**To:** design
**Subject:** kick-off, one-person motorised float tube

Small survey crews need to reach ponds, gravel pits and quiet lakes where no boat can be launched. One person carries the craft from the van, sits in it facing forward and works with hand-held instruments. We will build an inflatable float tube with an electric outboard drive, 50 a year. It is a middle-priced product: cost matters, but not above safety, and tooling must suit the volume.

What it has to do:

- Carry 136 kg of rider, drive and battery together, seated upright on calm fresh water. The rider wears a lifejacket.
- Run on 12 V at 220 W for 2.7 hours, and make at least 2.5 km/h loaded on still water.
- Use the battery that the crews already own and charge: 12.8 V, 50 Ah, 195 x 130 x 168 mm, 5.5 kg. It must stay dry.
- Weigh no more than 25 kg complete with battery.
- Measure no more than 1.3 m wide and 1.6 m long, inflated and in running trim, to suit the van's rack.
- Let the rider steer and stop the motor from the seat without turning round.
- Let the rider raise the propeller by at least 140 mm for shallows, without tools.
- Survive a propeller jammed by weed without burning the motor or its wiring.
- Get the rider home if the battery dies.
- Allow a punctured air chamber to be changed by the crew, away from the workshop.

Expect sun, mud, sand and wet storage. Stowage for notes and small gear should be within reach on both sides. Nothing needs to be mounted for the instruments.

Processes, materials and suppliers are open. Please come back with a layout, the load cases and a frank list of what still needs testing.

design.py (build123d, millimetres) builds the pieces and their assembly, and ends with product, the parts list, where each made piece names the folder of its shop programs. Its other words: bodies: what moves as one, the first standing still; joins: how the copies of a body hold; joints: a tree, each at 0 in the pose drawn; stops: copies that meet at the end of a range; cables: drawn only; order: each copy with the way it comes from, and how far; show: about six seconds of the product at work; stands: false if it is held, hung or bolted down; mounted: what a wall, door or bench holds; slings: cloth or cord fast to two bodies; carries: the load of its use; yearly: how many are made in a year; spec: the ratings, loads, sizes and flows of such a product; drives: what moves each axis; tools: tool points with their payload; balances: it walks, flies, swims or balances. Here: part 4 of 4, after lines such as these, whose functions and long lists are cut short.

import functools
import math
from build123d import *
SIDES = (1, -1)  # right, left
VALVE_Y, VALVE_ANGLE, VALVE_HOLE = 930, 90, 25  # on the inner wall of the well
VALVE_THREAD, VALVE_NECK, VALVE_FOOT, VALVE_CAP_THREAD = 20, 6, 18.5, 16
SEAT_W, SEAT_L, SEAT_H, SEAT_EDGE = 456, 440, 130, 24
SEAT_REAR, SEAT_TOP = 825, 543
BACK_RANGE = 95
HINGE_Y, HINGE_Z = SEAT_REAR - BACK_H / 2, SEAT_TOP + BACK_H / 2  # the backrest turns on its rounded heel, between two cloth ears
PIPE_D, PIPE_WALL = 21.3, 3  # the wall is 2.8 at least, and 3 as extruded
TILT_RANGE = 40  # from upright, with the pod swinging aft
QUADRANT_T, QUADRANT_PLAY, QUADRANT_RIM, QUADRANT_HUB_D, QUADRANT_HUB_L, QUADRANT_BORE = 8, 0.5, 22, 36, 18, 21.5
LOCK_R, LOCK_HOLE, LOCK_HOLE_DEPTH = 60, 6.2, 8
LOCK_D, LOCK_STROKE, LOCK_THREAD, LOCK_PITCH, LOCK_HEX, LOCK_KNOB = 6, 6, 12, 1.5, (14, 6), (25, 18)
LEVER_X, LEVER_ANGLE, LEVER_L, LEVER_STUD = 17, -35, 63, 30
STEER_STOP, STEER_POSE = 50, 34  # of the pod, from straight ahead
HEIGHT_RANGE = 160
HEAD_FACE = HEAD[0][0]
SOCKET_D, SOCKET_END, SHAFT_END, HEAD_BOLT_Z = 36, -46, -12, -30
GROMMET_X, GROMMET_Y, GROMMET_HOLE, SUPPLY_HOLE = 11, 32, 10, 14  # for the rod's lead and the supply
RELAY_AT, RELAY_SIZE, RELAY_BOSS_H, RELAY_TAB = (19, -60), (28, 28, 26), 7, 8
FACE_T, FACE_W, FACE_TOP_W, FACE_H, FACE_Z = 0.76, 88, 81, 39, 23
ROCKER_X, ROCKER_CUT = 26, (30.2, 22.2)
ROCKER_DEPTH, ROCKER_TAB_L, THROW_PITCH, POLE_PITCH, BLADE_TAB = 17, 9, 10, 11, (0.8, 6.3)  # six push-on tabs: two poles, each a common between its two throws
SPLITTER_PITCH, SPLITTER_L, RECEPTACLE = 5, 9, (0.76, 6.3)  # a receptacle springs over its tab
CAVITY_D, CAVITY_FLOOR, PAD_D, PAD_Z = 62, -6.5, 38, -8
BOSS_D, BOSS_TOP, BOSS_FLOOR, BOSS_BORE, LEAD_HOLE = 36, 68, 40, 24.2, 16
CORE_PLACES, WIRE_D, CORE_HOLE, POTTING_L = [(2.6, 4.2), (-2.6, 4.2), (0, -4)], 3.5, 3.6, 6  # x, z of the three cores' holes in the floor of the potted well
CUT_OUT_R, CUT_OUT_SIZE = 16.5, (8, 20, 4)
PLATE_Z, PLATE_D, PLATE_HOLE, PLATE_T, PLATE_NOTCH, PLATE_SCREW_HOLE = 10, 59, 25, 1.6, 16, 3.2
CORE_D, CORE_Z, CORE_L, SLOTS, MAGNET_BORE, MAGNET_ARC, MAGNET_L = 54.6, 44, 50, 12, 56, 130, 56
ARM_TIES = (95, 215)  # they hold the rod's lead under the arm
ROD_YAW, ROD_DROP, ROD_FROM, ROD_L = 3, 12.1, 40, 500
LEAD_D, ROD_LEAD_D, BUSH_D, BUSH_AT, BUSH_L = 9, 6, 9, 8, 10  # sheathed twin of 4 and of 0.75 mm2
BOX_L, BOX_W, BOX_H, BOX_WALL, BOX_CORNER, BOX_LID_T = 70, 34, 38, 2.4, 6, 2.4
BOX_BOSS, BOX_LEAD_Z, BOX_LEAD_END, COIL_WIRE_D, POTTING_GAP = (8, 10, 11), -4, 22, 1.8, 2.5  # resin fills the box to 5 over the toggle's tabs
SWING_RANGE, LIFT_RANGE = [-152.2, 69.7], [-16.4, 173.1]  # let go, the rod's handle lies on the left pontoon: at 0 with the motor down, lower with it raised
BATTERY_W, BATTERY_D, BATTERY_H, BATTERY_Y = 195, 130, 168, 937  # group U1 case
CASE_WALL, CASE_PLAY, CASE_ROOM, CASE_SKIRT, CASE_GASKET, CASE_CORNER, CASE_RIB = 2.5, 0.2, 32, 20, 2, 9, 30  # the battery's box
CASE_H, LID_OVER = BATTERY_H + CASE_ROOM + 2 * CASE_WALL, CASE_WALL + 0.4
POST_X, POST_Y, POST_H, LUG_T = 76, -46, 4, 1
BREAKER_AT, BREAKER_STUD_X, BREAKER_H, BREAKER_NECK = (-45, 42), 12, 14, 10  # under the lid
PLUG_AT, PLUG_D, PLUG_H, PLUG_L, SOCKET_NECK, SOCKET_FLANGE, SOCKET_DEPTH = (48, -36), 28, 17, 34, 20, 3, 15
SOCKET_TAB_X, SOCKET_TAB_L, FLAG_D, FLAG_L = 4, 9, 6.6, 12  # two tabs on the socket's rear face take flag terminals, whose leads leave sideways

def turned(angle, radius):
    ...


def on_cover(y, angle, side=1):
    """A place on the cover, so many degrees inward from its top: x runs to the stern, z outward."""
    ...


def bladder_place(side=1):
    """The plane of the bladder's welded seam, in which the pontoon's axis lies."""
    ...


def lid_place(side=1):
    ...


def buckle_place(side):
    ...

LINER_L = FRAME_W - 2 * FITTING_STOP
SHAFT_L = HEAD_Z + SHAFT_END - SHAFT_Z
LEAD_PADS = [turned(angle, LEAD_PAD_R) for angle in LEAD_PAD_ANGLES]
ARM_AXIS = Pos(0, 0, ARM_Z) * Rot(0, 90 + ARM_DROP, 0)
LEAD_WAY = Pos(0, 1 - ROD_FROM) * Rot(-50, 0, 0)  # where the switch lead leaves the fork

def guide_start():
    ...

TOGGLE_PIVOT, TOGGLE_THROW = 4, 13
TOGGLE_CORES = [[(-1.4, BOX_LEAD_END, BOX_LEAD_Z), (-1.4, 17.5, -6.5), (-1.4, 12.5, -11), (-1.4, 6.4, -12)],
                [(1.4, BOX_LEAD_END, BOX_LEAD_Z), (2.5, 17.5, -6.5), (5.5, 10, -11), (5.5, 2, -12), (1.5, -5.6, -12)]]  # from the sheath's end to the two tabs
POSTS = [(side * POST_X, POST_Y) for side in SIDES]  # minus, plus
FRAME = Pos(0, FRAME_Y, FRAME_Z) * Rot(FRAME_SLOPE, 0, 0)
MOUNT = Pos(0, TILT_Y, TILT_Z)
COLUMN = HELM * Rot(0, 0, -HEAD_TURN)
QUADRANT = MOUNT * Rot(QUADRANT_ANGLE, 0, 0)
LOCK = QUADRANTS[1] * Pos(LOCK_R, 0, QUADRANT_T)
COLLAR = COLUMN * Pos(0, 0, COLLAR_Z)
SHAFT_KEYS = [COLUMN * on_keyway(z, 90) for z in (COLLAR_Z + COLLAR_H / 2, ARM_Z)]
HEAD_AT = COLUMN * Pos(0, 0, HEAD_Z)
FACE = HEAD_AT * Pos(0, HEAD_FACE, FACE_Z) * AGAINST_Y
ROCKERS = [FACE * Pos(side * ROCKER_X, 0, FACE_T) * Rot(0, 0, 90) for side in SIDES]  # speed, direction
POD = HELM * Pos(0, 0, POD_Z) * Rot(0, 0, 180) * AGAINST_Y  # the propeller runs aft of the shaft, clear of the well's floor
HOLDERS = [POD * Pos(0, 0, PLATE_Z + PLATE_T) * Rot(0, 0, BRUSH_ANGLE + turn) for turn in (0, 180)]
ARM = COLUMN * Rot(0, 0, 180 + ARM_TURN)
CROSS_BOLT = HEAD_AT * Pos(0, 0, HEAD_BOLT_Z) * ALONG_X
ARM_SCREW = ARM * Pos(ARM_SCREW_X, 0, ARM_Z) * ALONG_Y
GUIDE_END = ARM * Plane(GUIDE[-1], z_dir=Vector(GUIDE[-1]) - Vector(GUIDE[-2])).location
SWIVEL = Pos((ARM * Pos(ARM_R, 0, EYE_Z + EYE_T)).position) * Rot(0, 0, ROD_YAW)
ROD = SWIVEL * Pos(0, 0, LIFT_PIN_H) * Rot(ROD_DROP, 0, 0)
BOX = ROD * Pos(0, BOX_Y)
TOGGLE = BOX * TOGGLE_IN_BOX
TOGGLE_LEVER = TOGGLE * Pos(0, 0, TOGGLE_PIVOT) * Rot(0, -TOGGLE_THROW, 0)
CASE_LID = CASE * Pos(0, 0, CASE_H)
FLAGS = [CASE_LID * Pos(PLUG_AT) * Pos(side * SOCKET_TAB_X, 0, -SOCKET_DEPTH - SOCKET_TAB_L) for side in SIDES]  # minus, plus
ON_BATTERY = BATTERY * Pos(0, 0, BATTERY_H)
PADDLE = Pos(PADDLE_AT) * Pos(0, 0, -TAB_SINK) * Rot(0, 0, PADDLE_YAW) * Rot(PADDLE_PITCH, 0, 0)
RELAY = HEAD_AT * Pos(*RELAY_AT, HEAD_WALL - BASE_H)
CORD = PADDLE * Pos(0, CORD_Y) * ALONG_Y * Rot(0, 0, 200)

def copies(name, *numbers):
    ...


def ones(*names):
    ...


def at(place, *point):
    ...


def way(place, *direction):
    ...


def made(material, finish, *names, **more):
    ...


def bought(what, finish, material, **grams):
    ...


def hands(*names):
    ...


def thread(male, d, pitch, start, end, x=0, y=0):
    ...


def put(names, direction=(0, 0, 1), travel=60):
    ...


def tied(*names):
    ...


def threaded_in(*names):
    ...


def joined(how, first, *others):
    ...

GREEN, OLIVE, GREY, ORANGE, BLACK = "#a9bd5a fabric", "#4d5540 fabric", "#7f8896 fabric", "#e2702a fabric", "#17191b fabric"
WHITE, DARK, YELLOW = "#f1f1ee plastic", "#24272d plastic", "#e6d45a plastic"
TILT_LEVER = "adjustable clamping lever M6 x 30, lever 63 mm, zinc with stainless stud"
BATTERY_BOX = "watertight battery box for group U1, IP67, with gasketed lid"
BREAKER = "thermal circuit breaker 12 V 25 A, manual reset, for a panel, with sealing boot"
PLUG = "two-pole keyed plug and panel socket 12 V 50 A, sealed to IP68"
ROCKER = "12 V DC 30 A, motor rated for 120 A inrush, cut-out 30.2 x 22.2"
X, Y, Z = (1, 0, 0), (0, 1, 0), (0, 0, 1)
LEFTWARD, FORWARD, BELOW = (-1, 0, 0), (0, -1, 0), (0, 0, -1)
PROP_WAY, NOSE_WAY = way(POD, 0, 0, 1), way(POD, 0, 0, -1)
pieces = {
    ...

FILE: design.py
    **made("PVC", "#cfd4d6 plastic", *hands("Bladder top", "Bladder bottom"), flexible=True),
    **made("foam", "#d8d8d2 plastic", "Seat foam", "Back foam"),
    **made("PVC", WHITE, "Middle pipe", "End pipe", "Frame tie", "Shaft sleeve", "Steering arm", "Push rod"),
    **made("PA12", WHITE, "Arm hub", "Arm end", "Rod fork", "Magnet cage"),
    **made("PA12", "#b4b8bd plastic", "Switch box", "Switch box lid"),
    **made("PA12", DARK, "Depth collar", "Head base", "Head cover", "Propeller"),
    **made("PA12", YELLOW, "Paddle grip", "Paddle blade"),
    **made("acetal (POM)", WHITE, "Rod swivel"),
    **made("phenolic laminate", "#6b4426 plastic", "Brush guide"),
    **made("PVC", "#4a4e57 plastic", "Stub handle"),
    **made("aluminium 6061-T6", "anodised aluminium", "Motor shaft", "Paddle shaft"),
    **made("aluminium 6061-T6", "white paint", "Guide tube", "Mount saddle", "Mount cap", "Tilt tube", "Tilt quadrant"),
    **made("aluminium 6061-T6", "aluminium", "Frame liner"),
    **made("aluminium 5052-H32", "aluminium", "Switch plate"),
    **made("aluminium A356", "black paint", "Nose housing"),
    **made("aluminium 6061-T6", "black anodised aluminium", "End cap", "Stop collar"),
    **made("mild steel S235", "black paint", "Magnet tube"),
    **made("stainless steel 303", "stainless steel", "Armature shaft"),
    **made("stainless steel 304", "stainless steel", "Brush spring"),
    **made("FR4", "green plastic", "Brush plate"),
    **bought("Boston valve 25 mm, with rubber flap", "black plastic", "PVC", Valve_base=6, Valve_body=9, Valve_cap=3),
    **bought("Boston valve 25 mm, with rubber flap", "black rubber", "rubber NBR", Valve_flap=0.3),
    **bought("nylon zip no. 8, with slider and pull", BLACK, "fabric", Bladder_zip_right=12, Bladder_zip_left=12, Lid_zip_right=18, Lid_zip_left=18,
             Wing_zip_right=3, Wing_zip_left=3, Top_zip_right=7, Top_zip_left=7),
    **bought("nylon zip no. 8, with slider and pull", "black plastic", "acetal (POM)", Zip_pull=1.4),
    **bought("hook-and-loop tape, cut to length", BLACK, "fabric", Paddle_flap=0.5, Rod_strap=0.6, Rod_patch=1.2, Mesh_tab=0.8),
    **bought("side-release buckle for 25 mm webbing", "black plastic", "acetal (POM)", Buckle_socket=4, Buckle_plug=4),
    **bought("side-release buckle for 38 mm webbing, male half", "black plastic", "acetal (POM)", Strap_plug=6),
    **bought("polypropylene webbing 38 mm, cut and sealed", BLACK, "fabric", Loose_strap=14),
    **bought("polypropylene webbing 25 mm, cut and sealed", BLACK, "fabric", Back_strap_right=13, Back_strap_left=13),
    **bought("shock cord 4 mm with ball toggle", BLACK, "rubber", Paddle_cord=2),
    **bought("shock cord 4 mm with ball toggle", "black plastic", "PP", Cord_toggle=1.3),
    **bought("releasable cable tie 12.7 x 230, nylon, UV-proof, 1110 N", "black plastic", "pa66", Frame_lashing=4.2),
    **bought("releasable cable tie 12.7 x 230, nylon, UV-proof, 1110 N", WHITE, "pa66", Rear_lashing=4.5),
    **bought(TILT_LEVER, "stainless steel", "stainless steel 304", Lever_stud=20.3),
    **bought(TILT_LEVER, "white paint", "zinc", Tilt_lever=60),
    **bought("index plunger M12x1.5 with spring and rest position, pin 6, stroke 6, stainless", "stainless steel", "stainless steel 304", Lock_body=12, Lock_pin=42),
    **bought("parallel key DIN 6885 B 5 x 5 x 20, stainless", "stainless steel", "stainless steel 316", Shaft_key=4),
    "D-ring": {"bought": "D-ring for 25 mm webbing", "finish": "black plastic", "material": "acetal (POM)", "grams": 2},
    **bought("PVC slip elbow 1/2 inch schedule 40", WHITE, "PVC", Elbow=22),
    **bought("PVC slip tee 1/2 inch schedule 40", WHITE, "PVC", Tee=29),
    **bought("star knob 32 with M6x30 stainless stud", "black plastic", "PA6", Star_knob=18),
    **bought("rubber grommet for a 10 mm hole", "black rubber", "rubber EPDM", Grommet=0.6),
    **bought("rubber grommet for a 14 mm hole", "black rubber", "rubber EPDM", Supply_grommet=1),
    **bought("cable tie 3.6 x 140, nylon, 180 N", "black plastic", "pa66", Lead_tie=0.4, Supply_tie=0.4, Arm_tie=0.5),
    **bought("rubber cable sleeve 6 x 9.4 x 10", "black rubber", "rubber EPDM", Lead_bush=0.5),
    **bought("polyurethane potting resin", "black rubber", "rubber", Lead_potting=1.5, Switch_potting=55),
    **bought(f"sealed rocker switch on-on, {ROCKER}", "black plastic", "PA6", Speed_switch=14, Speed_rocker=2),
    **bought(f"sealed rocker switch DPDT on-off-on, {ROCKER}", "black plastic", "PA6", Direction_switch=16, Direction_rocker=2),
    **bought("sealed toggle switch off-(on), lever sprung to off, IP68, 12 V DC 30 A, M12x1 bush with seals at lever and panel, and kill cord with a clip that holds the lever on", "chrome", "brass C360", Stop_switch=22, Stop_lever=4),
    **bought("sealed power relay with bracket, coil 12 V 0.15 A with diode, make contact 80 A", "black plastic", "PA6", Stop_relay=42),
    **bought("push-on tab adaptor 6.3, one socket to two tabs, tinned", "tin", "brass C260", Tab_splitter=1.3),
    **bought("insulated flag receptacle 6.3 for 6 mm2, tinned", "#d8c23a plastic", "brass C260", Flag_terminal=2),
    **bought("panel nut M12x1", "chrome", "brass C360", Switch_nut=1.2),
    **bought("ferrite arc magnet Y30H-2, 70 x 56 x 56, 130 degrees", "dark grey plastic", "ferrite", Magnet=135),
    **bought("lamination stack for a DC motor armature, 12 slots, 54.6 x 12 x 50, bonded, slots insulated with epoxy", "steel", "electrical steel M400-50A", Armature_core=490),
    **bought("enamelled copper winding wire 1.25 mm, class 180, 32 m", "copper", "copper", Armature_winding=350),
    **bought("moulded drum commutator, 12 bars with hooks, 22 x 10 x 22, with 0.2 of stock to skim", "copper", "copper", Commutator=35),
    **bought("copper-graphite brush 8 x 11 x 11 with shunt, in its holder, 25 A, 70 A for 30 s", "brass", "brass C260", Brush_holder=3.5),
    **bought("copper-graphite brush 8 x 11 x 11 with shunt, in its holder, 25 A, 70 A for 30 s", "dark grey plastic", "graphite", Brush=3.5),
    **bought("potted speed resistor 0.4 ohm 50 W, ring 36 x 24 x 8", "#d9d2bd plastic", "ceramic", Speed_resistor=14),
    **bought("bimetal thermal cut-out, opens at 120 C, 16 V DC 25 A, 20 x 8 x 4", "#d9d2bd plastic", "ceramic", Thermal_cutout=3),
    **bought("ball bearing 608-2RS", "steel", "bearing steel 100Cr6", Nose_bearing_outer=8, Nose_bearing_inner=4),
    **bought("ball bearing 6000-2RS", "steel", "bearing steel 100Cr6", Cap_bearing_outer=13, Cap_bearing_inner=6),
    **bought("lip seal 10x22x7 type A, NBR with stainless spring", "black rubber", "rubber NBR", Lip_seal=4.6),
    "Case O-ring": {"bought": "O-ring 67x1.5, NBR", "finish": "black rubber", "material": "rubber NBR", "grams": 0.5},
    **bought("bonded seal M4, 4.5 x 7 x 1, stainless with nitrile lip", "stainless steel", "stainless steel 304", Bolt_seal=0.2),
    **bought("wave spring washer for bearing 6000, 25.6 x 21.4 x 0.5, 120 N", "bright steel", "spring steel", Wave_washer=0.6),
    **bought("soft push-on cap for a 16 mm battery post", "black rubber", "TPE", Post_cap=1.5),
    **bought("soft push-on cap for 10 mm tube", "#d9d9d4 rubber", "TPE", Guide_cap=2),
    **bought("battery LiFePO4 12.8 V 50 Ah, group U1, sealed to IP67, with BMS protection (50 A, 100 A for 30 s) and thermistor", "#1d1f22 plastic", "ABS", Battery=5500),
    **bought("ring terminal M6 for 6 mm2", "tin", "copper", Ring_terminal=3),
    **bought(BATTERY_BOX, "black plastic", "PP", Battery_box=330, Box_lid=93),
    **bought(BATTERY_BOX, "black rubber", "rubber EPDM", Box_gasket=4.5),
    **bought(BREAKER, "black plastic", "PA6", Breaker=40),
    **bought(BREAKER, "black rubber", "rubber EPDM", Breaker_boot=3),
    **bought(PLUG, "#b8302a plastic", "PC", Battery_socket=18, Socket_nut=1, Motor_plug=18),
    **{name: {"bought": size, "finish": "stainless steel"} for name, size in {
        "Mount screw": "ISO4762 M5x30", "Cross bolt": "ISO4762 M5x45", "Arm screw": "ISO4762 M5x30", "Arm washer": "ISO7089 M5", "Fork bolt": "ISO4762 M6x35", "Post screw": "ISO4762 M6x12", "Through bolt": "ISO4762 M4x100",
        "Set screw": "ISO4026 M6x8", "Plate screw": "ISO7045 M3x8", "Head screw": "TAPPING 2.9x13", "Lid screw": "TAPPING 2.9x9.5",
        "Collar nut": "ISO4032 M6", "Cross nut": "ISO7040 M5", "Fork nut": "ISO7040 M6", "Propeller nut": "ISO7040 M8", "Propeller washer": "ISO7089 M8",
        "Post washer": "DIN137 M6", "Swivel clip": "DIN6799 7", "Drive pin": "ISO2338 3x20", "Pod pin": "ISO2338 4x35", "Tilt pin": "ISO2338 6x35", "Stop screw": "ISO4762 M6x10",
        "Lever washer": "ISO7089 M6", "Sleeve screw": "ISO7045 M4x4", "Relay screw": "TAPPING 2.9x6.5"}.items()},
}
for name, threads in {
    "Valve base": [thread(False, VALVE_THREAD, 2, VALVE_NECK, -VALVE_FOOT)],
    "Valve body": [thread(True, VALVE_THREAD, 2, 0, -14), thread(True, VALVE_CAP_THREAD, 2, 6, 16)],
    "Valve cap": [thread(False, VALVE_CAP_THREAD, 2, 0, 9)],
    "Star knob": [thread(True, 6, 1, 0, -30)],
    "Lever stud": [thread(True, 6, 1, 0, -LEVER_STUD)],
    "Tilt quadrant": [thread(False, LOCK_THREAD, LOCK_PITCH, QUADRANT_T, 0, LOCK_R)],
    "Lock body": [thread(True, LOCK_THREAD, LOCK_PITCH, 0, -QUADRANT_T)],
    "Breaker": [thread(True, BREAKER_NECK, 1, 0, 7)],
    "Breaker boot": [thread(False, BREAKER_NECK, 1, 0, 5)],
    "Battery socket": [thread(True, SOCKET_NECK, 1.5, 0, -SOCKET_DEPTH)],
    "Socket nut": [thread(False, SOCKET_NECK, 1.5, 0, 4)],
    "Stop switch": [thread(True, 12, 1, 0, 12)],
    "Switch nut": [thread(False, 12, 1, 0, 2.5)],
    "Battery": [thread(False, 6, 1, BATTERY_H + POST_H, BATTERY_H + POST_H - 14, x, y) for x, y in POSTS],
}.items():
    pieces[name]["threads"] = threads
for name in (*hands("Back strap"), "Loose strap", "Wave washer", "Lead tie", "Supply tie", "Arm tie"):
    pieces[name]["flexible"] = True

bodies = {
    "hull": [],
    "backrest": ones("Back cover", "Back panel", "Back foam", "Mesh pocket", "Mesh binding", "Mesh tab", "Gear loops", "Back tab"),
    "mount": ones("Mount saddle", "Mount cap", "Shaft sleeve", "Lever washer", "Lever stud", "Tilt lever") + copies("Mount screw", 1, 2) + copies("Sleeve screw", 1, 2)
    + copies("Stop screw", 1, 2),
    "lock pin": ones("Lock pin"),
    "collar": ones("Depth collar", "Star knob", "Collar nut", "Shaft key"),
    "column": ones("Motor shaft", "Head base", "Head cover", "Stub handle", "Switch plate", "Speed switch", "Direction switch", "Nose housing", "Magnet tube", "End cap",
                   "Nose bearing outer", "Cap bearing outer", "Wave washer", "Lead potting", "Speed resistor", "Thermal cutout", "Brush plate", "Magnet cage", "Pod pin",
                   "Grommet", "Supply grommet", "Lead tie", "Supply tie", "Stop relay", "Relay screw",
                   "Cross bolt", "Arm screw", "Arm hub", "Steering arm", "Arm end", "Guide tube", "Guide cap")
    + copies("Head screw", 1, 2, 3, 4) + copies("Shaft key", 2)
    + [copy for name in ("Stop collar", "Set screw", "Arm tie", "Arm washer", "Cross nut", "Magnet", "Case O-ring", "Lip seal", "Bolt seal", "Through bolt",
                         "Plate screw", "Brush holder", "Brush", "Brush spring", "Tab splitter") for copy in copies(name, 1, 2)],
    "armature": ones("Armature shaft", "Armature core", "Armature winding", "Commutator", "Brush guide", "Nose bearing inner", "Cap bearing inner", "Drive pin", "Propeller",
                     "Propeller washer", "Propeller nut"),
    "speed rocker": ones("Speed rocker"),
    "direction rocker": ones("Direction rocker"),
    "swivel": ones("Rod swivel", "Swivel clip"),
    "rod": ones("Rod fork", "Lead bush", "Fork bolt", "Fork nut", "Push rod", "Switch box", "Switch box lid", "Stop switch", "Switch nut", "Switch potting") + copies("Lid screw", 1, 2),
    "stop lever": ones("Stop lever"),
}

# Webbing goes round a socket's bar and is sewn back on itself, and runs through a plug's ladder lock, where its length is set.
joins = [["Stern panel-1", "Stern strap-1", "sew"]]
for k, side in enumerate(("right", "left"), 1):
    top, flank, pocket = f"Top panel {side}-1", f"Side panel {side}-1", f"Pocket {side}-1"
    joins += joined("sew", flank, top, f"Bottom panel {side}-1", f"End ring-{k}", "Stern tape-1", f"Bladder zip {side}-1", "Seat cover-1", "Seat bottom-1", "Well floor-1",
                    f"Carry handle-{k}", f"Ring tab-{k + 2}")
    joins += joined("sew", top, f"End ring-{k}", "Stern panel-1", pocket, f"Socket binding-{k}", f"Spreader socket-{k}", f"Strap tab-{k}", f"Frame loop-{k}", f"Rear loop-{k}",
                    f"Frame patch {side}-1", f"Bladder zip {side}-1", f"Ring tab-{k}")
    joins += joined("sew", f"Lid zip {side}-1", pocket, f"Pocket lid {side}-1")
    for back, front, mouth in ((pocket, f"Wing pouch {side}-1", f"Wing zip {side}-1"), (f"Pocket lid {side}-1", f"Lid pouch {side}-1", f"Top zip {side}-1")):
        joins += [[back, front, "sew"], *joined("sew", mouth, back, front)]  # a flat pouch is sewn on along three edges, and its zip closes the fourth
    joins += [[f"End ring-{k}", f"End disc-{k}", "sew"]]
    joins += joined("weld", f"Bladder bottom {side}-1", f"Valve base-{k}", f"Bladder top {side}-1")  # by radio frequency
    joins += [[f"Ring tab-{n}", f"D-ring-{n}", "sew"] for n in (k, k + 2)]
    joins += [[f"Strap tab-{k}", f"Buckle socket-{k}", "sew"], [f"Back strap {side}-1", f"Buckle plug-{k}", "tie"], [f"Back strap {side}-1", "Back cover-1", "sew"]]
    joins += joined("tie", f"Frame lashing-{k}", f"Frame tie-{k + 2}", f"Frame loop-{k}") + joined("tie", f"Rear lashing-{k}", f"End pipe-{k + 2}", f"Rear loop-{k}")
    joins += [[f"Arm tie-{k}", "Steering arm-1", "tie"]]
    joins += [[f"Magnet-{k}", "Magnet tube-1", "glue"], [f"Brush holder-{k}", "Brush plate-1", "solder"], [f"Lip seal-{k}", "End cap-1", "press"]]
    joins += [[f"Tilt quadrant-{k}", "Tilt tube-1", "glue"], [f"Tilt quadrant-{k}", f"Tilt pin-{k}", "press"], [f"Tab splitter-{k}", "Direction switch-1", "press"]]
    joins += [[f"Flag terminal-{k}", "Battery socket-1", "press"]]
for tee, (middle, tie) in enumerate((("Middle pipe", 1), ("Middle pipe", 2), ("Tilt tube", 1), ("Tilt tube", 2)), 1):  # solvent cement on PVC, structural acrylic on aluminium
    joins += joined("glue", f"Tee-{tee}", f"{middle}-1", f"End pipe-{tee}", f"Frame tie-{tie}")
for elbow, (end, tie) in enumerate(((2, 4), (1, 3), (3, 3), (4, 4)), 1):
    joins += joined("glue", f"Elbow-{elbow}", f"End pipe-{end}", f"Frame tie-{tie}")
joins += [[f"Buckle plug-{k}", f"Buckle socket-{k}", "snap"] for k in (1, 2, 3)]
joins += [
    *joined("glue", "Frame liner-1", "Tilt tube-1", *copies("End pipe", 3, 4)),
    *joined("sew", "Seat cover-1", "Seat bottom-1", *copies("Back hinge", 1, 2), "Well floor-1"),
    *joined("sew", "Back panel-1", "Back cover-1", "Mesh pocket-1", "Gear loops-1", "Back tab-1"), *joined("sew", "Mesh pocket-1", "Mesh binding-1", "Mesh tab-1"),
    *joined("sew", "Back cover-1", *copies("Back hinge", 1, 2)), ["Pocket right-1", "Licence window-1", "sew"],
    ["Battery strap-1", "Well floor-1", "sew"], ["Battery strap-1", "Buckle plug-3", "tie"], *joined("sew", "Battery tab-1", "Well floor-1", "Buckle socket-3"),
    ["Loose strap-1", "Top panel right-1", "sew"], ["Loose strap-1", "Strap plug-1", "tie"],
    ["Post cap-1", "Battery-1", "press"], ["Post cap-2", "Battery-1", "press"],
    *joined("glue", "Paddle shaft-1", "Paddle grip-1", "Paddle blade-1"),
    *joined("sew", "Pocket left-1", "Paddle loop-1", "Paddle cord-1", *copies("Rod strap", 1, 2)), ["Wing pouch left-1", "Rod patch-1", "sew"],
    ["Paddle cord-1", "Paddle blade-1", "tie"], ["Paddle loop-1", "Paddle shaft-1", "tie"], ["Paddle loop-1", "Paddle flap-1", "sew"],
    ["Mount saddle-1", "Shaft sleeve-1", "glue"],
    *joined("glue", "Nose housing-1", "Motor shaft-1", "Speed resistor-1", "Lead potting-1"),
    ["Nose housing-1", "Pod pin-1", "press"], ["Speed resistor-1", "Thermal cutout-1", "glue"], ["Magnet tube-1", "Magnet cage-1", "glue"], ["Armature shaft-1", "Brush guide-1", "glue"],
    *joined("press", "Armature shaft-1", "Armature core-1", "Commutator-1", "Nose bearing inner-1", "Cap bearing inner-1"),
    ["Armature core-1", "Armature winding-1", "glue"], ["Commutator-1", "Armature winding-1", "solder"],
    ["Head base-1", "Stub handle-1", "glue"],
    *joined("snap", "Head cover-1", "Speed switch-1", "Direction switch-1"),
    ["Depth collar-1", "Shaft key-1", "glue"], ["Arm hub-1", "Shaft key-2", "glue"], ["Switch box-1", "Switch potting-1", "glue"],
    ["Arm hub-1", "Motor shaft-1", "clamp"], *joined("glue", "Steering arm-1", "Arm hub-1", "Arm end-1"), ["Arm end-1", "Guide tube-1", "glue"], ["Guide tube-1", "Guide cap-1", "press"],
    *joined("glue", "Push rod-1", "Rod fork-1", "Switch box-1"), ["Rod fork-1", "Lead bush-1", "press"],
]

# The backrest twists its two cloth ears, and the rider's back holds it against its straps. Tilt is set with plunger and clamping lever, height with the star knob.
# The rider steers with the backrest up, and holds the rod outboard of it. The kill cord's clip, which stays on the lifejacket, keeps the stop lever on.
ROD_RAISED = {"rod lift": 15}
joints = [
    {"name": "backrest", "type": "hinge", "on": "hull", "moves": "backrest", "at": [0, HINGE_Y, HINGE_Z], "axis": LEFTWARD, "range": [0, BACK_RANGE], "flexes": "Back hinge-1", "holds_by": "hand"},
    {"name": "tilt", "type": "hinge", "on": "hull", "moves": "mount", "at": at(MOUNT), "axis": X, "range": [0, TILT_RANGE], "holds_by": ["Mount cap-1", "Tilt tube-1"],
     "after": {"tilt lock": LOCK_STROKE, "rod lift": 50, "steering": -STEER_POSE}},
    {"name": "tilt lock", "type": "slide", "on": "hull", "moves": "lock pin", "at": at(LOCK), "axis": LEFTWARD, "range": [0, LOCK_STROKE], "holds_by": ["Lock pin-1", "Lock body-1"]},
    {"name": "steering", "type": "hinge", "on": "mount", "moves": "collar", "at": at(COLLAR), "axis": Z, "range": [-STEER_STOP - STEER_POSE, STEER_STOP - STEER_POSE], "holds_by": "hand",
     "after": {**ROD_RAISED, "rod swing": -40, "backrest": BACK_RANGE}},
    {"name": "height", "type": "slide", "on": "collar", "moves": "column", "at": at(COLLAR), "axis": Z, "range": [0, HEIGHT_RANGE], "holds_by": ["Depth collar-1", "Motor shaft-1"]},
    {"name": "propeller", "type": "hinge", "on": "column", "moves": "armature", "at": at(POD, 0, 0, CORE_Z), "axis": PROP_WAY},
    {"name": "speed", "type": "hinge", "on": "column", "moves": "speed rocker", "at": at(ROCKERS[0], 0, 0, 1.1), "axis": way(ROCKERS[0], 0, 1, 0), "range": [-16, 0], "holds_by": ["Speed rocker-1", "Speed switch-1"]},
    {"name": "direction", "type": "hinge", "on": "column", "moves": "direction rocker", "at": at(ROCKERS[1], 0, 0, 1.1), "axis": way(ROCKERS[1], 0, 1, 0), "range": [-8, 8], "holds_by": ["Direction rocker-1", "Direction switch-1"]},
    {"name": "rod swing", "type": "hinge", "on": "column", "moves": "swivel", "at": at(SWIVEL), "axis": Z, "range": SWING_RANGE, "holds_by": "hand", "after": ROD_RAISED},
    {"name": "rod lift", "type": "hinge", "on": "swivel", "moves": "rod", "at": at(ROD), "axis": way(ROD, -1, 0, 0), "range": LIFT_RANGE, "holds_by": "hand",
     "after": {"height": HEIGHT_RANGE}},
    {"name": "stop", "type": "hinge", "on": "rod", "moves": "stop lever", "at": at(TOGGLE, 0, 0, TOGGLE_PIVOT), "axis": way(TOGGLE, 0, 1, 0), "range": [0, 2 * TOGGLE_THROW], "holds_by": ["Stop lever-1", "Stop switch-1"]},
]
stops = [
    *[{"joint": "tilt", "at": angle, "between": ["Stop screw-1", "Tilt quadrant-1"]} for angle in (0, TILT_RANGE)],
    {"joint": "steering", "at": -STEER_STOP - STEER_POSE, "between": ["Depth collar-1", "Shaft sleeve-1"]},
    {"joint": "steering", "at": STEER_STOP - STEER_POSE, "between": ["Depth collar-1", "Shaft sleeve-1"]},
    {"joint": "rod swing", "at": SWING_RANGE[0], "between": ["Rod fork-1", "Guide tube-1"]},
    {"joint": "rod swing", "at": SWING_RANGE[1], "between": ["Rod fork-1", "Arm end-1"]},
    {"joint": "rod lift", "at": LIFT_RANGE[0], "between": ["Switch box lid-1", "Side panel left-1"]},
    {"joint": "height", "at": 0, "between": ["Stop collar-1", "Depth collar-1"]},
    {"joint": "height", "at": HEIGHT_RANGE, "between": ["Stop collar-2", "Shaft sleeve-1"]},
]


def group(name, *steps):
    return {"group": name, "steps": list(steps)}


def key_in(k):
    return {"put": [f"Shaft key-{k}"], "path": [way(SHAFT_KEYS[k - 1], -10, 0, 0), [0, 0, 40]]}


def tube_ends(row):
    return [put(f"{name}-{n}", (sign, 0, 0), 200) for k, sign in enumerate(SIDES, 1) for name, n in (("Tee", 2 * row + k), ("End pipe", 2 * row + k), ("Elbow", ((2, 1), (3, 4))[row][k - 1]))]


order = []

for k, (side, sign) in enumerate(zip(("right", "left"), SIDES), 1):
    valve, seam = on_cover(VALVE_Y, VALVE_ANGLE, sign), way(bladder_place(sign), 0, 0, 1)
    order += [
        group(f"bladder {side}", put(f"Bladder bottom {side}-1"), put(f"Valve base-{k}", way(valve, 0, 0, -1), 25), put(f"Bladder top {side}-1", seam, 200)),
        group(f"pocket {side}", put(f"Pocket {side}-1"), put(f"Wing pouch {side}-1"), put([f"Wing zip {side}-1", f"Zip pull-{k}"]), put([f"Lid zip {side}-1", f"Zip pull-{k + 4}"], way(lid_place(sign), 0, 0, 1)),
              put(f"Pocket lid {side}-1", way(lid_place(sign), 0, 0, 1)), put(f"Lid pouch {side}-1", way(lid_place(sign), 0, 0, 1)), put([f"Top zip {side}-1", f"Zip pull-{k + 2}"])),
        group(f"top {side}", put(f"Top panel {side}-1"), put(f"Frame patch {side}-1", BELOW), put([f"Frame loop-{k}", f"Rear loop-{k}"])),
        group(f"pontoon {side}",
              put(f"Side panel {side}-1"), put(f"Bottom panel {side}-1", BELOW), put(f"@bladder {side}", Z, 400), put(f"@top {side}", Z, 150),
              put([f"Bladder zip {side}-1", f"Zip pull-{k + 6}"], (-sign, 0, 0), 20), put(f"End ring-{k}", FORWARD), put(f"End disc-{k}", FORWARD),
              put([f"Valve body-{k}", f"Valve flap-{k}"], way(valve, 0, 0, 1), 25), put(f"Valve cap-{k}", way(valve, 0, 0, 1), 20),
              put(f"Socket binding-{k}"), put(f"Spreader socket-{k}"), put(f"Buckle socket-{k}"), threaded_in(f"Strap tab-{k}"), put(f"Carry handle-{k}", (-sign, 0, 0), 20),
              put(copies("D-ring", k, k + 2), (sign, 0, 1), 20), put(copies("Ring tab", k, k + 2), (sign, 0, 1), 20), put(f"@pocket {side}", (sign, 0, 2), 150)),
    ]
ARM_WAY, TIE_WAY, FACE_WAY = way(ARM * ARM_AXIS, 0, 0, 1), way(FRAME, 0, 1, 0), way(FACE, 0, 0, 1)
order += [
    group("seat", put("Seat bottom-1"), put("Seat foam-1"), put("Seat cover-1", Z, SEAT_H + 10), put("Back hinge-1", X, 20), put("Back hinge-2", LEFTWARD, 20)),
    group("backrest", put("Back cover-1"), put("Back foam-1"), put("Back panel-1"), put("Mesh pocket-1"), put("Mesh binding-1"), put("Mesh tab-1"), put("Gear loops-1"), put("Back tab-1")),
    put("@seat"), put("Well floor-1", Y), put("@pontoon right", X, 200), put("@pontoon left", LEFTWARD, 200), put("Stern tape-1", BELOW), put("Stern panel-1", Z, 150),
    put("Stern strap-1"), put("@backrest", Z, 120), put(ones("Licence window", "Rod patch") + copies("Rod strap", 1, 2)),
    *[put(f"Buckle plug-{k}", way(buckle_place(side), 1, 0, 0), 25) for k, side in enumerate(SIDES, 1)], threaded_in(*ones(*hands("Back strap"))),
    group("stowage strap", put("Strap plug-1"), threaded_in("Loose strap-1")), put("@stowage strap", (-1, -1, 2), 100),
    group("cross tube 1", put("Middle pipe-1"), *tube_ends(0)),
    group("cross tube 2", put("Tilt tube-1"), put("Frame liner-1", X, LINER_L), put("Tilt quadrant-1", X, 160), put("Tilt quadrant-2", LEFTWARD, 160),
          put(copies("Tilt pin", 1, 2), way(QUADRANT, 0, 0, 1), 40), *tube_ends(1)),
    group("frame", put("@cross tube 1"), put(copies("Frame tie", 1, 2, 3, 4), TIE_WAY, 20), put("@cross tube 2", TIE_WAY, 20)),
    put("@frame", Z, 100), tied(*copies("Frame lashing", 1, 2), *copies("Rear lashing", 1, 2)),
    group("paddle", put("Paddle shaft-1"), put("Paddle grip-1", way(PADDLE, 0, -1, 0)), put("Paddle blade-1", way(PADDLE, 0, 1, 0))),
    put("@paddle"), tied("Paddle loop-1", "Paddle cord-1"), tied("Paddle flap-1"), put("Cord toggle-1", way(CORD, 1, 0, 0), 15),
    group("brush gear",  # each brush is pinned back; the pins are drawn out by their cords once the bearing stands between the brushes
          put("Brush plate-1"), put(copies("Brush holder", 1, 2), PROP_WAY, 10),
          *[put(f"{name}-{k}", way(place, -1, 0, 0), travel) for name, travel in (("Brush spring", 16), ("Brush", 10)) for k, place in enumerate(HOLDERS, 1)]),
    # A tube ram presses the bare stack over the knurl to its collar (18 kN at most), then the commutator. Twelve coils of 13 turns are lap-wound on the shaft, soldered to the hooks and varnished.
    # Between the shaft's centres the commutator is then skimmed and undercut, and the armature balanced to G6.3 with putty; the bearings go on last.
    group("armature", put("Armature shaft-1"), put("Armature core-1", NOSE_WAY, 130), put("Commutator-1", NOSE_WAY, 50), {"put": ["Armature winding-1"], "in_place": "wound"},
          put("Brush guide-1", NOSE_WAY, 30),
          put(ones("Nose bearing outer", "Nose bearing inner"), NOSE_WAY, 10), put(ones("Cap bearing outer", "Cap bearing inner"), PROP_WAY, 80)),
    group("cage", put("Magnet cage-1"), *[put(f"Magnet-{k}", way(POD, 0, side, 0), 30) for k, side in enumerate(SIDES, 1)]),
    group("field", put("Magnet tube-1"), put("@cage", PROP_WAY, 90)),
    group("end cap", put("End cap-1"), put("Lip seal-1", NOSE_WAY, 30), put("Lip seal-2", NOSE_WAY, 20), put("Wave washer-1", NOSE_WAY, 15),
          put("Case O-ring-2", NOSE_WAY, 10)),
    group("motor",  # plate screws and through-bolts go in with thread lock
          put("Nose housing-1"), put("Speed resistor-1", PROP_WAY), put("Thermal cutout-1", PROP_WAY), put("@brush gear", PROP_WAY, 40), put(copies("Plate screw", 1, 2), PROP_WAY, 40),
          {"put": ["Lead potting-1"], "in_place": "poured"},
          put("Case O-ring-1", PROP_WAY, 10), put("@armature", PROP_WAY), put("@field", PROP_WAY, 160), put("@end cap", PROP_WAY, 80),
          put(copies("Bolt seal", 1, 2), PROP_WAY, 10), put(copies("Through bolt", 1, 2), PROP_WAY, 120), put("Motor shaft-1", Z, 40), put("Pod pin-1", way(POD, 1, 0, 0), 40),
          put("Stop collar-2", Z, SHAFT_L), put("Set screw-2", way(COLUMN, 1, 0, 0), 10)),
    group("saddle", put("Mount saddle-1"), put("Shaft sleeve-1", Z, 130), put(copies("Sleeve screw", 1, 2), FORWARD, 10)),
    {"put": ["@saddle"], "path": [[0, 15, 0], [0, 0, 250]]}, put("Mount cap-1", FORWARD, 20), put(copies("Mount screw", 1, 2), FORWARD, 35),
    put("Lever washer-1", FORWARD, 10), put(ones("Lever stud", "Tilt lever"), FORWARD, 35),
    put("Stop screw-1", X, 20), put("Stop screw-2", LEFTWARD, 20), put(ones("Lock body", "Lock pin"), LEFTWARD, 20),  # stop screws and plunger go in with thread lock
    group("lid", put("Box lid-1"), put("Box gasket-1", BELOW, 25), put("Breaker-1", BELOW, 25), put(ones("Breaker boot", "Battery socket"), Z, 30), put("Socket nut-1", BELOW, 40),
          put(copies("Flag terminal", 1, 2), BELOW, 15)),
    group("battery", put("Battery box-1"), put("Battery-1", Z, CASE_H), *[put(copies(name, 1, 2)) for name in ("Ring terminal", "Post washer", "Post screw", "Post cap")],
          put("@lid", Z, 40)),
    put("@battery", Z, 300), group("battery buckle", put("Buckle socket-3"), threaded_in("Battery tab-1")), put("@battery buckle", X, 20), put("Buckle plug-3", Z, 25),
    threaded_in("Battery strap-1"),
    group("collar", put("Depth collar-1"), key_in(1)), put("@motor", BELOW, SHAFT_L), put("@collar", Z, 200), put("Collar nut-1", way(COLUMN, 0, 1, 0), 10), put("Star knob-1", way(COLUMN, 0, -1, 0), 35),
    put("Stop collar-1", Z, 160), put("Set screw-1", way(COLUMN, 1, 0, 0), 10),
    put("Drive pin-1", way(POD, 1, 0, 0), 25), put("Propeller-1", PROP_WAY, 50), put("Propeller washer-1", PROP_WAY, 20), put("Propeller nut-1", PROP_WAY, 20),
    group("arm", put("Arm hub-1"), key_in(2), put("Steering arm-1", ARM_WAY, 25), put("Arm end-1", ARM_WAY, 25), put("Guide tube-1", way(ARM * guide_start(), 0, 0, 1), 20),
          put("Guide cap-1", way(GUIDE_END, 0, 0, 1), 20)),
    put("@arm", Z, 100), *[put(name, way(ARM_SCREW, 0, 0, side), 35) for name, side in (("Arm washer-1", 1), ("Arm screw-1", 1), ("Arm washer-2", -1), ("Cross nut-2", -1))],
    group("cover", put("Head cover-1"), put("Switch plate-1", FACE_WAY, 10), put(ones("Speed switch", "Speed rocker"), FACE_WAY, 30),
          put(ones("Direction switch", "Direction rocker"), FACE_WAY, 30), put(copies("Tab splitter", 1, 2), way(FACE, 0, 0, -1), 10)),
    group("base", put("Head base-1"), put("Stub handle-1", FACE_WAY, 35), put(ones("Supply grommet", "Grommet"), Z, 10),
          put("Stop relay-1", Z, 30), put("Relay screw-1", Z, 35)),
    put("@base", Z, 40), put("Cross bolt-1", way(CROSS_BOLT, 0, 0, 1), 50), put("Cross nut-1", way(CROSS_BOLT, 0, 0, -1), 15),
    tied("Supply tie-1", "Lead tie-1", *copies("Arm tie", 1, 2)), put("@cover", Z, 20), put(copies("Head screw", 1, 2, 3, 4), BELOW, 50),
    group("rod", put("Switch box-1"), {"put": ones("Stop switch", "Stop lever"), "path": [way(BOX, 0, 0, -12.5), way(TOGGLE_LEVER, 0, 0, -60)]},
          {"put": ["Switch nut-1"], "path": [way(BOX, 0, 0, 10), way(TOGGLE_LEVER, 0, 0, 25)]},
          {"put": ["Switch potting-1"], "in_place": "poured"},  # with the lead soldered on, and the box upside down
          put("Switch box lid-1", way(BOX, 0, 0, -1), 10), put(copies("Lid screw", 1, 2), way(BOX, 0, 0, -1), 15),
          put("Push rod-1", way(ROD, 0, 1, 0), 25), put("Rod fork-1", way(ROD, 0, 1, 0), 25), put("Lead bush-1", way(ROD * LEAD_WAY, 0, 0, 1), 25),
          put("Rod swivel-1", way(ROD, 0, 1, 0), 30), put("Fork bolt-1", way(ROD, 1, 0, 0), 40), put("Fork nut-1", way(ROD, -1, 0, 0), 15)),
    put("@rod", Z, 60), put("Swivel clip-1", way(SWIVEL, -1, 0, 0), 25), put("Motor plug-1", Z, 15),
]


def on(body, place, *points):
    return [(body, Vector(at(place, *point))) for point in points]


def cable(d, finish, stations):
    ways = [(stations[min(k + 1, len(stations) - 1)][1] - stations[max(k - 1, 0)][1]).normalized() for k in range(len(stations))]
    return {"d": d, "finish": finish, "through": [[body, list(point), [round(v, 3) for v in heading]] for (body, point), heading in zip(stations, ways)]}


def down_the_shaft(core, x, y, *from_switch):
    """A core passes the cross bolt at (x, y), and draws in to its place in the potting."""
    upper = on("column", HEAD_AT, *from_switch, (x, y - 20, 14), (x, y - 5, 6), *[(x, y, z) for z in (-10, HEAD_BOLT_Z, -100)])
    return upper + on("column", POD, *[(CORE_PLACES[core][0], height, CORE_PLACES[core][1]) for height in (120, 70, BOSS_FLOOR, CAVITY_D / 2)])


def rocker_tab(rocker, pole, throw, split=0):
    """A tab's tip in the head; with split, the upper or lower tip of the splitter on it."""
    return rocker * (ROCKER_X + pole * POLE_PITCH / 2), HEAD_FACE - FACE_T + ROCKER_DEPTH + ROCKER_TAB_L + abs(split) * SPLITTER_L, FACE_Z + throw * THROW_PITCH + split * SPLITTER_PITCH / 2


def cross_link(throw, depth):
    """Loops from a throw of the direction rocker's plus pole to the opposite throw of its minus pole."""
    start, end = Vector(rocker_tab(DIRECTION, OUTER, throw)), Vector(rocker_tab(DIRECTION, INNER, -throw, throw))
    across = Vector(end.X - start.X, 0, end.Z - start.Z) / 2
    middle = Vector(start.X, end.Y + depth, start.Z) + across
    loop = [middle - across * along + Vector(0, across.length * out, 0) for along, out in (turned(angle, 1) for angle in range(0, 181, 45))]
    return on("column", HEAD_AT, *map(tuple, (start, *loop, end)))


RED_WIRE, BLACK_WIRE = "#b8302a rubber", "black rubber"
WORLD = Location()
SPEED, DIRECTION, INNER, OUTER, UPPER, COMMON, LOWER = 1, -1, -1, 1, 1, 0, -1
LUG_END, LUG_Z = POST_Y + 18, POST_H + 3
BREAKER_TAB_Y, BREAKER_TAB_Z, PLUG_Z = BREAKER_AT[1] - 22, CASE_ROOM - BREAKER_H / 2, SOCKET_FLANGE + PLUG_H / 2
FLAG_ENDS = [on("hull", place, (0, FLAG_L + 10, -FLAG_D / 2), (0, FLAG_L, -FLAG_D / 2)) for place in FLAGS]
SUPPLY_END, ROD_LEAD_END = (14, 9, 24), (-11, 0, 24)  # where the sheaths end in the head
RELAY_TAB_Y, RELAY_TAB_Z, RELAY_TAB_OUT = RELAY_SIZE[1] / 2 + 12, RELAY_SIZE[2] / 2, 8.5
UNDER_ARM = (PIPE_D + ROD_LEAD_D) / 2 + 0.3

# Supply: one rail, 12.8 V from the LiFePO4 battery (50 Ah). The motor takes 18 A running, 10 A on low speed, and 75 A for the tenth of a second of a start, or when jammed.
# Jammed on high speed, the 25 A breaker trips within 10 s, before the battery's own protection; plug, wires, rockers and brushes bear 75 A so long.
# Jammed on low speed it takes 22 A, and the thermal cut-out on the resistor opens. The direction rocker rests at off between ahead and astern, and the water stops the propeller.
# In the battery's box: plus post to breaker to socket, and minus post to socket, 6 mm2. Both leads from the posts lie in service loops, so the lid lifts 150 and more.
# Plug to head: sheathed twin, 2 x 4 mm2. Its plus core goes through the 80 A relay to the common of the direction rocker's outer pole, its minus core to the inner pole's.
# Stop: the relay's coil (0.15 A) is earthed through the rod's lead (2 x 0.75 mm2) and the potted toggle, which springs to off without the kill cord's clip, so a pulled cord or a broken lead cuts the drive.
# The coil's feed and return are crimped in with the plus and minus cores.
# Motor: two cross links join each throw of the plus pole to the opposite throw of the minus pole, whose throws feed the first brush and the speed rocker's common.
# The speed rocker uses its inner pole only: one throw feeds the second brush directly, the other through resistor and cut-out. Each core has its own hole in the brush plate.
# All cores in head, shaft and pod are 4 mm2, thin-walled, for 39 A. There is no driver board, brake, encoder, sensor or fan.
cables = [
    # plus post to breaker, breaker to socket, minus post to socket
    cable(5, RED_WIRE, on("hull", ON_BATTERY, (-POST_X, LUG_END, LUG_Z), (-80, 8, 5), (-72, 40, 4), (-42, 50, 4), (-8, 44, 4), (10, 18, 4), (6, -18, 5), (-16, -42, 10), (-44, -34, 19),
                          *[(BREAKER_AT[0] - BREAKER_STUD_X, BREAKER_TAB_Y - back, BREAKER_TAB_Z) for back in (22, 0)])),
    cable(5, RED_WIRE, on("hull", ON_BATTERY, (BREAKER_AT[0] + BREAKER_STUD_X, BREAKER_TAB_Y, BREAKER_TAB_Z), (-29, 0, 25), (-12, -11, 24), (4, 0, 21), (18, 12, 17), (37, 5, 10)) + FLAG_ENDS[1]),
    cable(5, BLACK_WIRE, on("hull", ON_BATTERY, (POST_X, LUG_END, LUG_Z), (85, 2, 5), (88, 32, 4), (74, 53, 4), (48, 54, 4), (35, 38, 5), (44, 19, 6), (51, 3, 7)) + FLAG_ENDS[0]),
    # supply lead, and its plus and minus cores
    cable(LEAD_D, BLACK_WIRE, on("hull", CASE_LID, (PLUG_AT[0] + PLUG_D / 2 - PLUG_L, PLUG_AT[1], PLUG_Z), (12, PLUG_AT[1], PLUG_Z), (-6, -28, 10), (-18, -10, 9), (-19, 16, 8), (-14, 50, 7), (-12, 84, -2),
                                 (-12, 100, -40), (-12, 102, -100), (-28, 102, -138), (-62, 102, -142), (-84, 104, -110), (-88, 110, -40))
          + on("column", WORLD, (-88, 1052, 660), (-88, 1056, 730), (-66, 1100, 780), (-26, 1138, 818))
          + on("column", HEAD_AT, (0, GROMMET_Y + 3, -62), (GROMMET_X - 2, GROMMET_Y + 1, -40), *[(GROMMET_X, GROMMET_Y, z) for z in (-22, -12, -2)], (11, 30, 8), (12, 24, 17), SUPPLY_END)),
    cable(WIRE_D, RED_WIRE, on("column", HEAD_AT, SUPPLY_END, (18, -6, 23), (19, -20, 16)) + on("column", RELAY, (0, RELAY_TAB_Y, RELAY_TAB_Z + RELAY_TAB_OUT))),
    cable(WIRE_D, BLACK_WIRE, on("column", HEAD_AT, SUPPLY_END, (9, -8, 28), (0, -44, 29), (-8, -70, 28), (-15, -94, 25), (-20, -109, 23), rocker_tab(DIRECTION, INNER, COMMON))),
    # rod's lead; its cores to the coil, to minus, and to the toggle's two tabs; the coil's feed
    cable(ROD_LEAD_D, BLACK_WIRE, on("column", HEAD_AT, ROD_LEAD_END, (-13, 14, 24), (-12, 27, 16), *[(-GROMMET_X, GROMMET_Y, z) for z in (2, -8, -20)], (-20, 30, -50))
          + on("column", ARM, (32, -28, 815)) + on("column", ARM * ARM_AXIS, *[(UNDER_ARM, 0, z + along) for z in ARM_TIES for along in (-12, 12)])
          + on("column", ARM, (216, -12, 714), (234, -32, 724), (255, -40, 746), (279, -26, 760))
          + on("rod", ROD * LEAD_WAY, (0, 6, 62), *[(0, 0, z) for z in (40, BUSH_AT + BUSH_L, BUSH_AT)]) + on("rod", ROD, (0, -ROD_FROM - 10, -1), (0, -ROD_FROM - 26, 0))
          + on("rod", BOX, *[(0, y, BOX_LEAD_Z) for y in (2 * BOX_L, BOX_L, BOX_L / 2, BOX_LEAD_END)])),
    cable(COIL_WIRE_D, RED_WIRE, on("column", HEAD_AT, ROD_LEAD_END, (1, -8, 25), (10.5, -20, 16)) + on("column", RELAY, (-RELAY_TAB_OUT, RELAY_TAB_Y, RELAY_TAB_Z))),
    cable(COIL_WIRE_D, BLACK_WIRE, on("column", HEAD_AT, ROD_LEAD_END, (-9, -20, 25), (-7, -48, 25), (-8, -70, 24.5), (-14, -94, 22), (-19, -109, 20.5), rocker_tab(DIRECTION, INNER, COMMON))),
    *[cable(COIL_WIRE_D, finish, on("rod", BOX, *points)) for finish, points in zip((RED_WIRE, BLACK_WIRE), TOGGLE_CORES)],
    cable(COIL_WIRE_D, RED_WIRE, on("column", RELAY, *[(x, RELAY_TAB_Y + y, RELAY_TAB_Z + z) for x, y, z in ((3, 0, RELAY_TAB_OUT), (5, 6, 7.5), (8, 7, 2), (RELAY_TAB_OUT, 0, 0))])),
    # relay to direction rocker, its two cross links, and on to the speed rocker
    cable(WIRE_D, RED_WIRE, on("column", RELAY, (0, RELAY_TAB_Y, RELAY_TAB_Z - RELAY_TAB_OUT))
          + on("column", HEAD_AT, (12, -22, -4), (-4, -21, -4), (-18, -34, 0), (-32, -58, 11), (-39.5, -78, 15), (-39.5, -94, 18), (-35, -108, 22), rocker_tab(DIRECTION, OUTER, COMMON))),
    cable(WIRE_D, RED_WIRE, cross_link(UPPER, 1)),
    cable(WIRE_D, RED_WIRE, cross_link(LOWER, 6)),
    cable(WIRE_D, BLACK_WIRE, on("column", HEAD_AT, rocker_tab(DIRECTION, INNER, UPPER, UPPER), (-16, -99, 36), (0, -92, 33), (16, -102, 26), rocker_tab(SPEED, INNER, COMMON))),
    # down the shaft: first brush, second brush on high speed, and on low speed by resistor and cut-out
    cable(WIRE_D, RED_WIRE, down_the_shaft(0, -4.5, 5.5, rocker_tab(DIRECTION, INNER, LOWER, LOWER), (-19, -96, 10), (-14, -70, 12)) + on("column", POD, (2, 26, 5), (*LEAD_PADS[0], PLATE_Z))),
    cable(WIRE_D, BLACK_WIRE, down_the_shaft(1, 1, 6.5, rocker_tab(SPEED, INNER, LOWER), (6, -96, 13), (-3, -70, 13))
          + on("column", POD, (-5, 24, 3), (-14, 11, 3.5), (-17, -2, 3.5), (-11, -15, 3.5), (*LEAD_PADS[1], PLATE_Z))),
    cable(WIRE_D, "#d8c23a rubber", down_the_shaft(2, 3.5, -6, rocker_tab(SPEED, INNER, UPPER), (20, -96, 33), (6, -60, 24)) + on("column", POD, (0, PAD_D / 2 - 1, -4))),
    cable(WIRE_D, BLACK_WIRE, on("column", POD, (7, 14, 0), (11, 15, 2.5), (CUT_OUT_R, CUT_OUT_SIZE[1] / 2, 2))),
    cable(WIRE_D, BLACK_WIRE, on("column", POD, (CUT_OUT_R, -CUT_OUT_SIZE[1] / 2, 2), (12, -13.5, 2.5), (8, -17.5, 3), (4, -21.5, 5.5), (*LEAD_PADS[2], PLATE_Z))),
    # mooring rope, hitched to the front tube, with its ends lying over the battery's box
    cable(6, "#27408f fabric", on("hull", CASE_LID, (-84, 46, 3.2), (-70, 22, 5), (-62, -14, 5.5), (-32, -46, 3.5), (0, -62, 4), (6, -73, 3.5))
          + on("hull", FRAME, *[(7 - 2 * k, *turned(-70 - 45 * k, PIPE_D / 2 + 3.5)) for k in range(6)], (-12, 28, 2))
          + on("hull", CASE_LID, (-44, -58, 10), (-80, -40, 4), (-108, -38, 5), (-132, -44, -6), (-146, -50, -40))),
    # cord from the guide tube to the head
    cable(2.5, "#e3a3b2 fabric", on("column", GUIDE_END, (0, 0, 2), (0, 0, 10)) + on("column", WORLD, (-120, 1068, 822), (-60, 1082, 856)) + on("column", HEAD_AT, (-SOCKET_D / 2, -4, -20))),
    # tails of the cable ties on the arm and under the head
    cable(2.5, BLACK_WIRE, on("column", WORLD, (-262, 982, 702), (-335, 988, 710), (-411, 990, 740))),
    cable(2.5, BLACK_WIRE, on("column", HEAD_AT, (-38, 30, -6), (-84, 40, 16), (-124, 46, 57))),
]


def helm(angle, splay, turns):
    """The rider keeps the rod pointing forward, and so many degrees outboard, past the backrest."""
    steering = angle - STEER_POSE
    return {"steering": steering, "rod swing": -steering - splay, "propeller": 360 * turns}


show = [
    {"move": {**helm(0, 8, 0), "rod lift": 35, "height": HEIGHT_RANGE, "tilt lock": LOCK_STROKE}, "seconds": 0.6},
    {"move": {"tilt": 30}, "seconds": 0.6},
    {"move": {"tilt": 0}, "seconds": 0.5},
    {"move": {"height": 0, "rod lift": 18, "tilt lock": 0}, "seconds": 0.5},
    {"move": {"backrest": BACK_RANGE}, "seconds": 0.7},
    {"move": {"stop": 2 * TOGGLE_THROW, "direction": 8, "speed": -16}, "seconds": 0.3},
    {"move": helm(STEER_STOP, 24, 5), "seconds": 1, "steady": True},
    {"move": helm(0, 8, 10), "seconds": 0.8, "steady": True},
    {"move": helm(-STEER_STOP, 20, 15), "seconds": 0.8, "steady": True},
    {"move": helm(0, 8, 20), "seconds": 0.8, "steady": True},
]

product = {
    "name": "Motorised float tube",
    "yearly": 50,
    "balances": True,  # it floats; 136 kg is the hull's rating for rider, drive and battery together, seated upright on calm water
    "stands": False,
    "mounted": ones(*hands("Bottom panel")),  # it floats on these, with the pod hanging under the hull
    "pieces": pieces,
    "bodies": bodies,
    "joins": joins,
    "joints": joints,
    "stops": stops,
    "slings": [[strap, "hull", "backrest"] for strap in (*ones(*hands("Back strap")), "Back hinge-2")],
    "drives": [{"joint": "propeller", "by": ["Magnet-1", "Armature core-1"], "rated": 1.05, "peak": 3, "speed": 9000}],
    "tools": [{"on": "Seat cover-1", "at": [0, SEAT_REAR - SEAT_L / 2, SEAT_TOP], "payload_kg": 136}],
    "carries": [{"on": ["Seat cover-1"], "newtons": 1335}],
    "cables": cables,
    "order": order,
    "show": show,
    "spec": {"grams": 18500, "volts": 12, "watts": 220, "run_hours": 2.7},
}
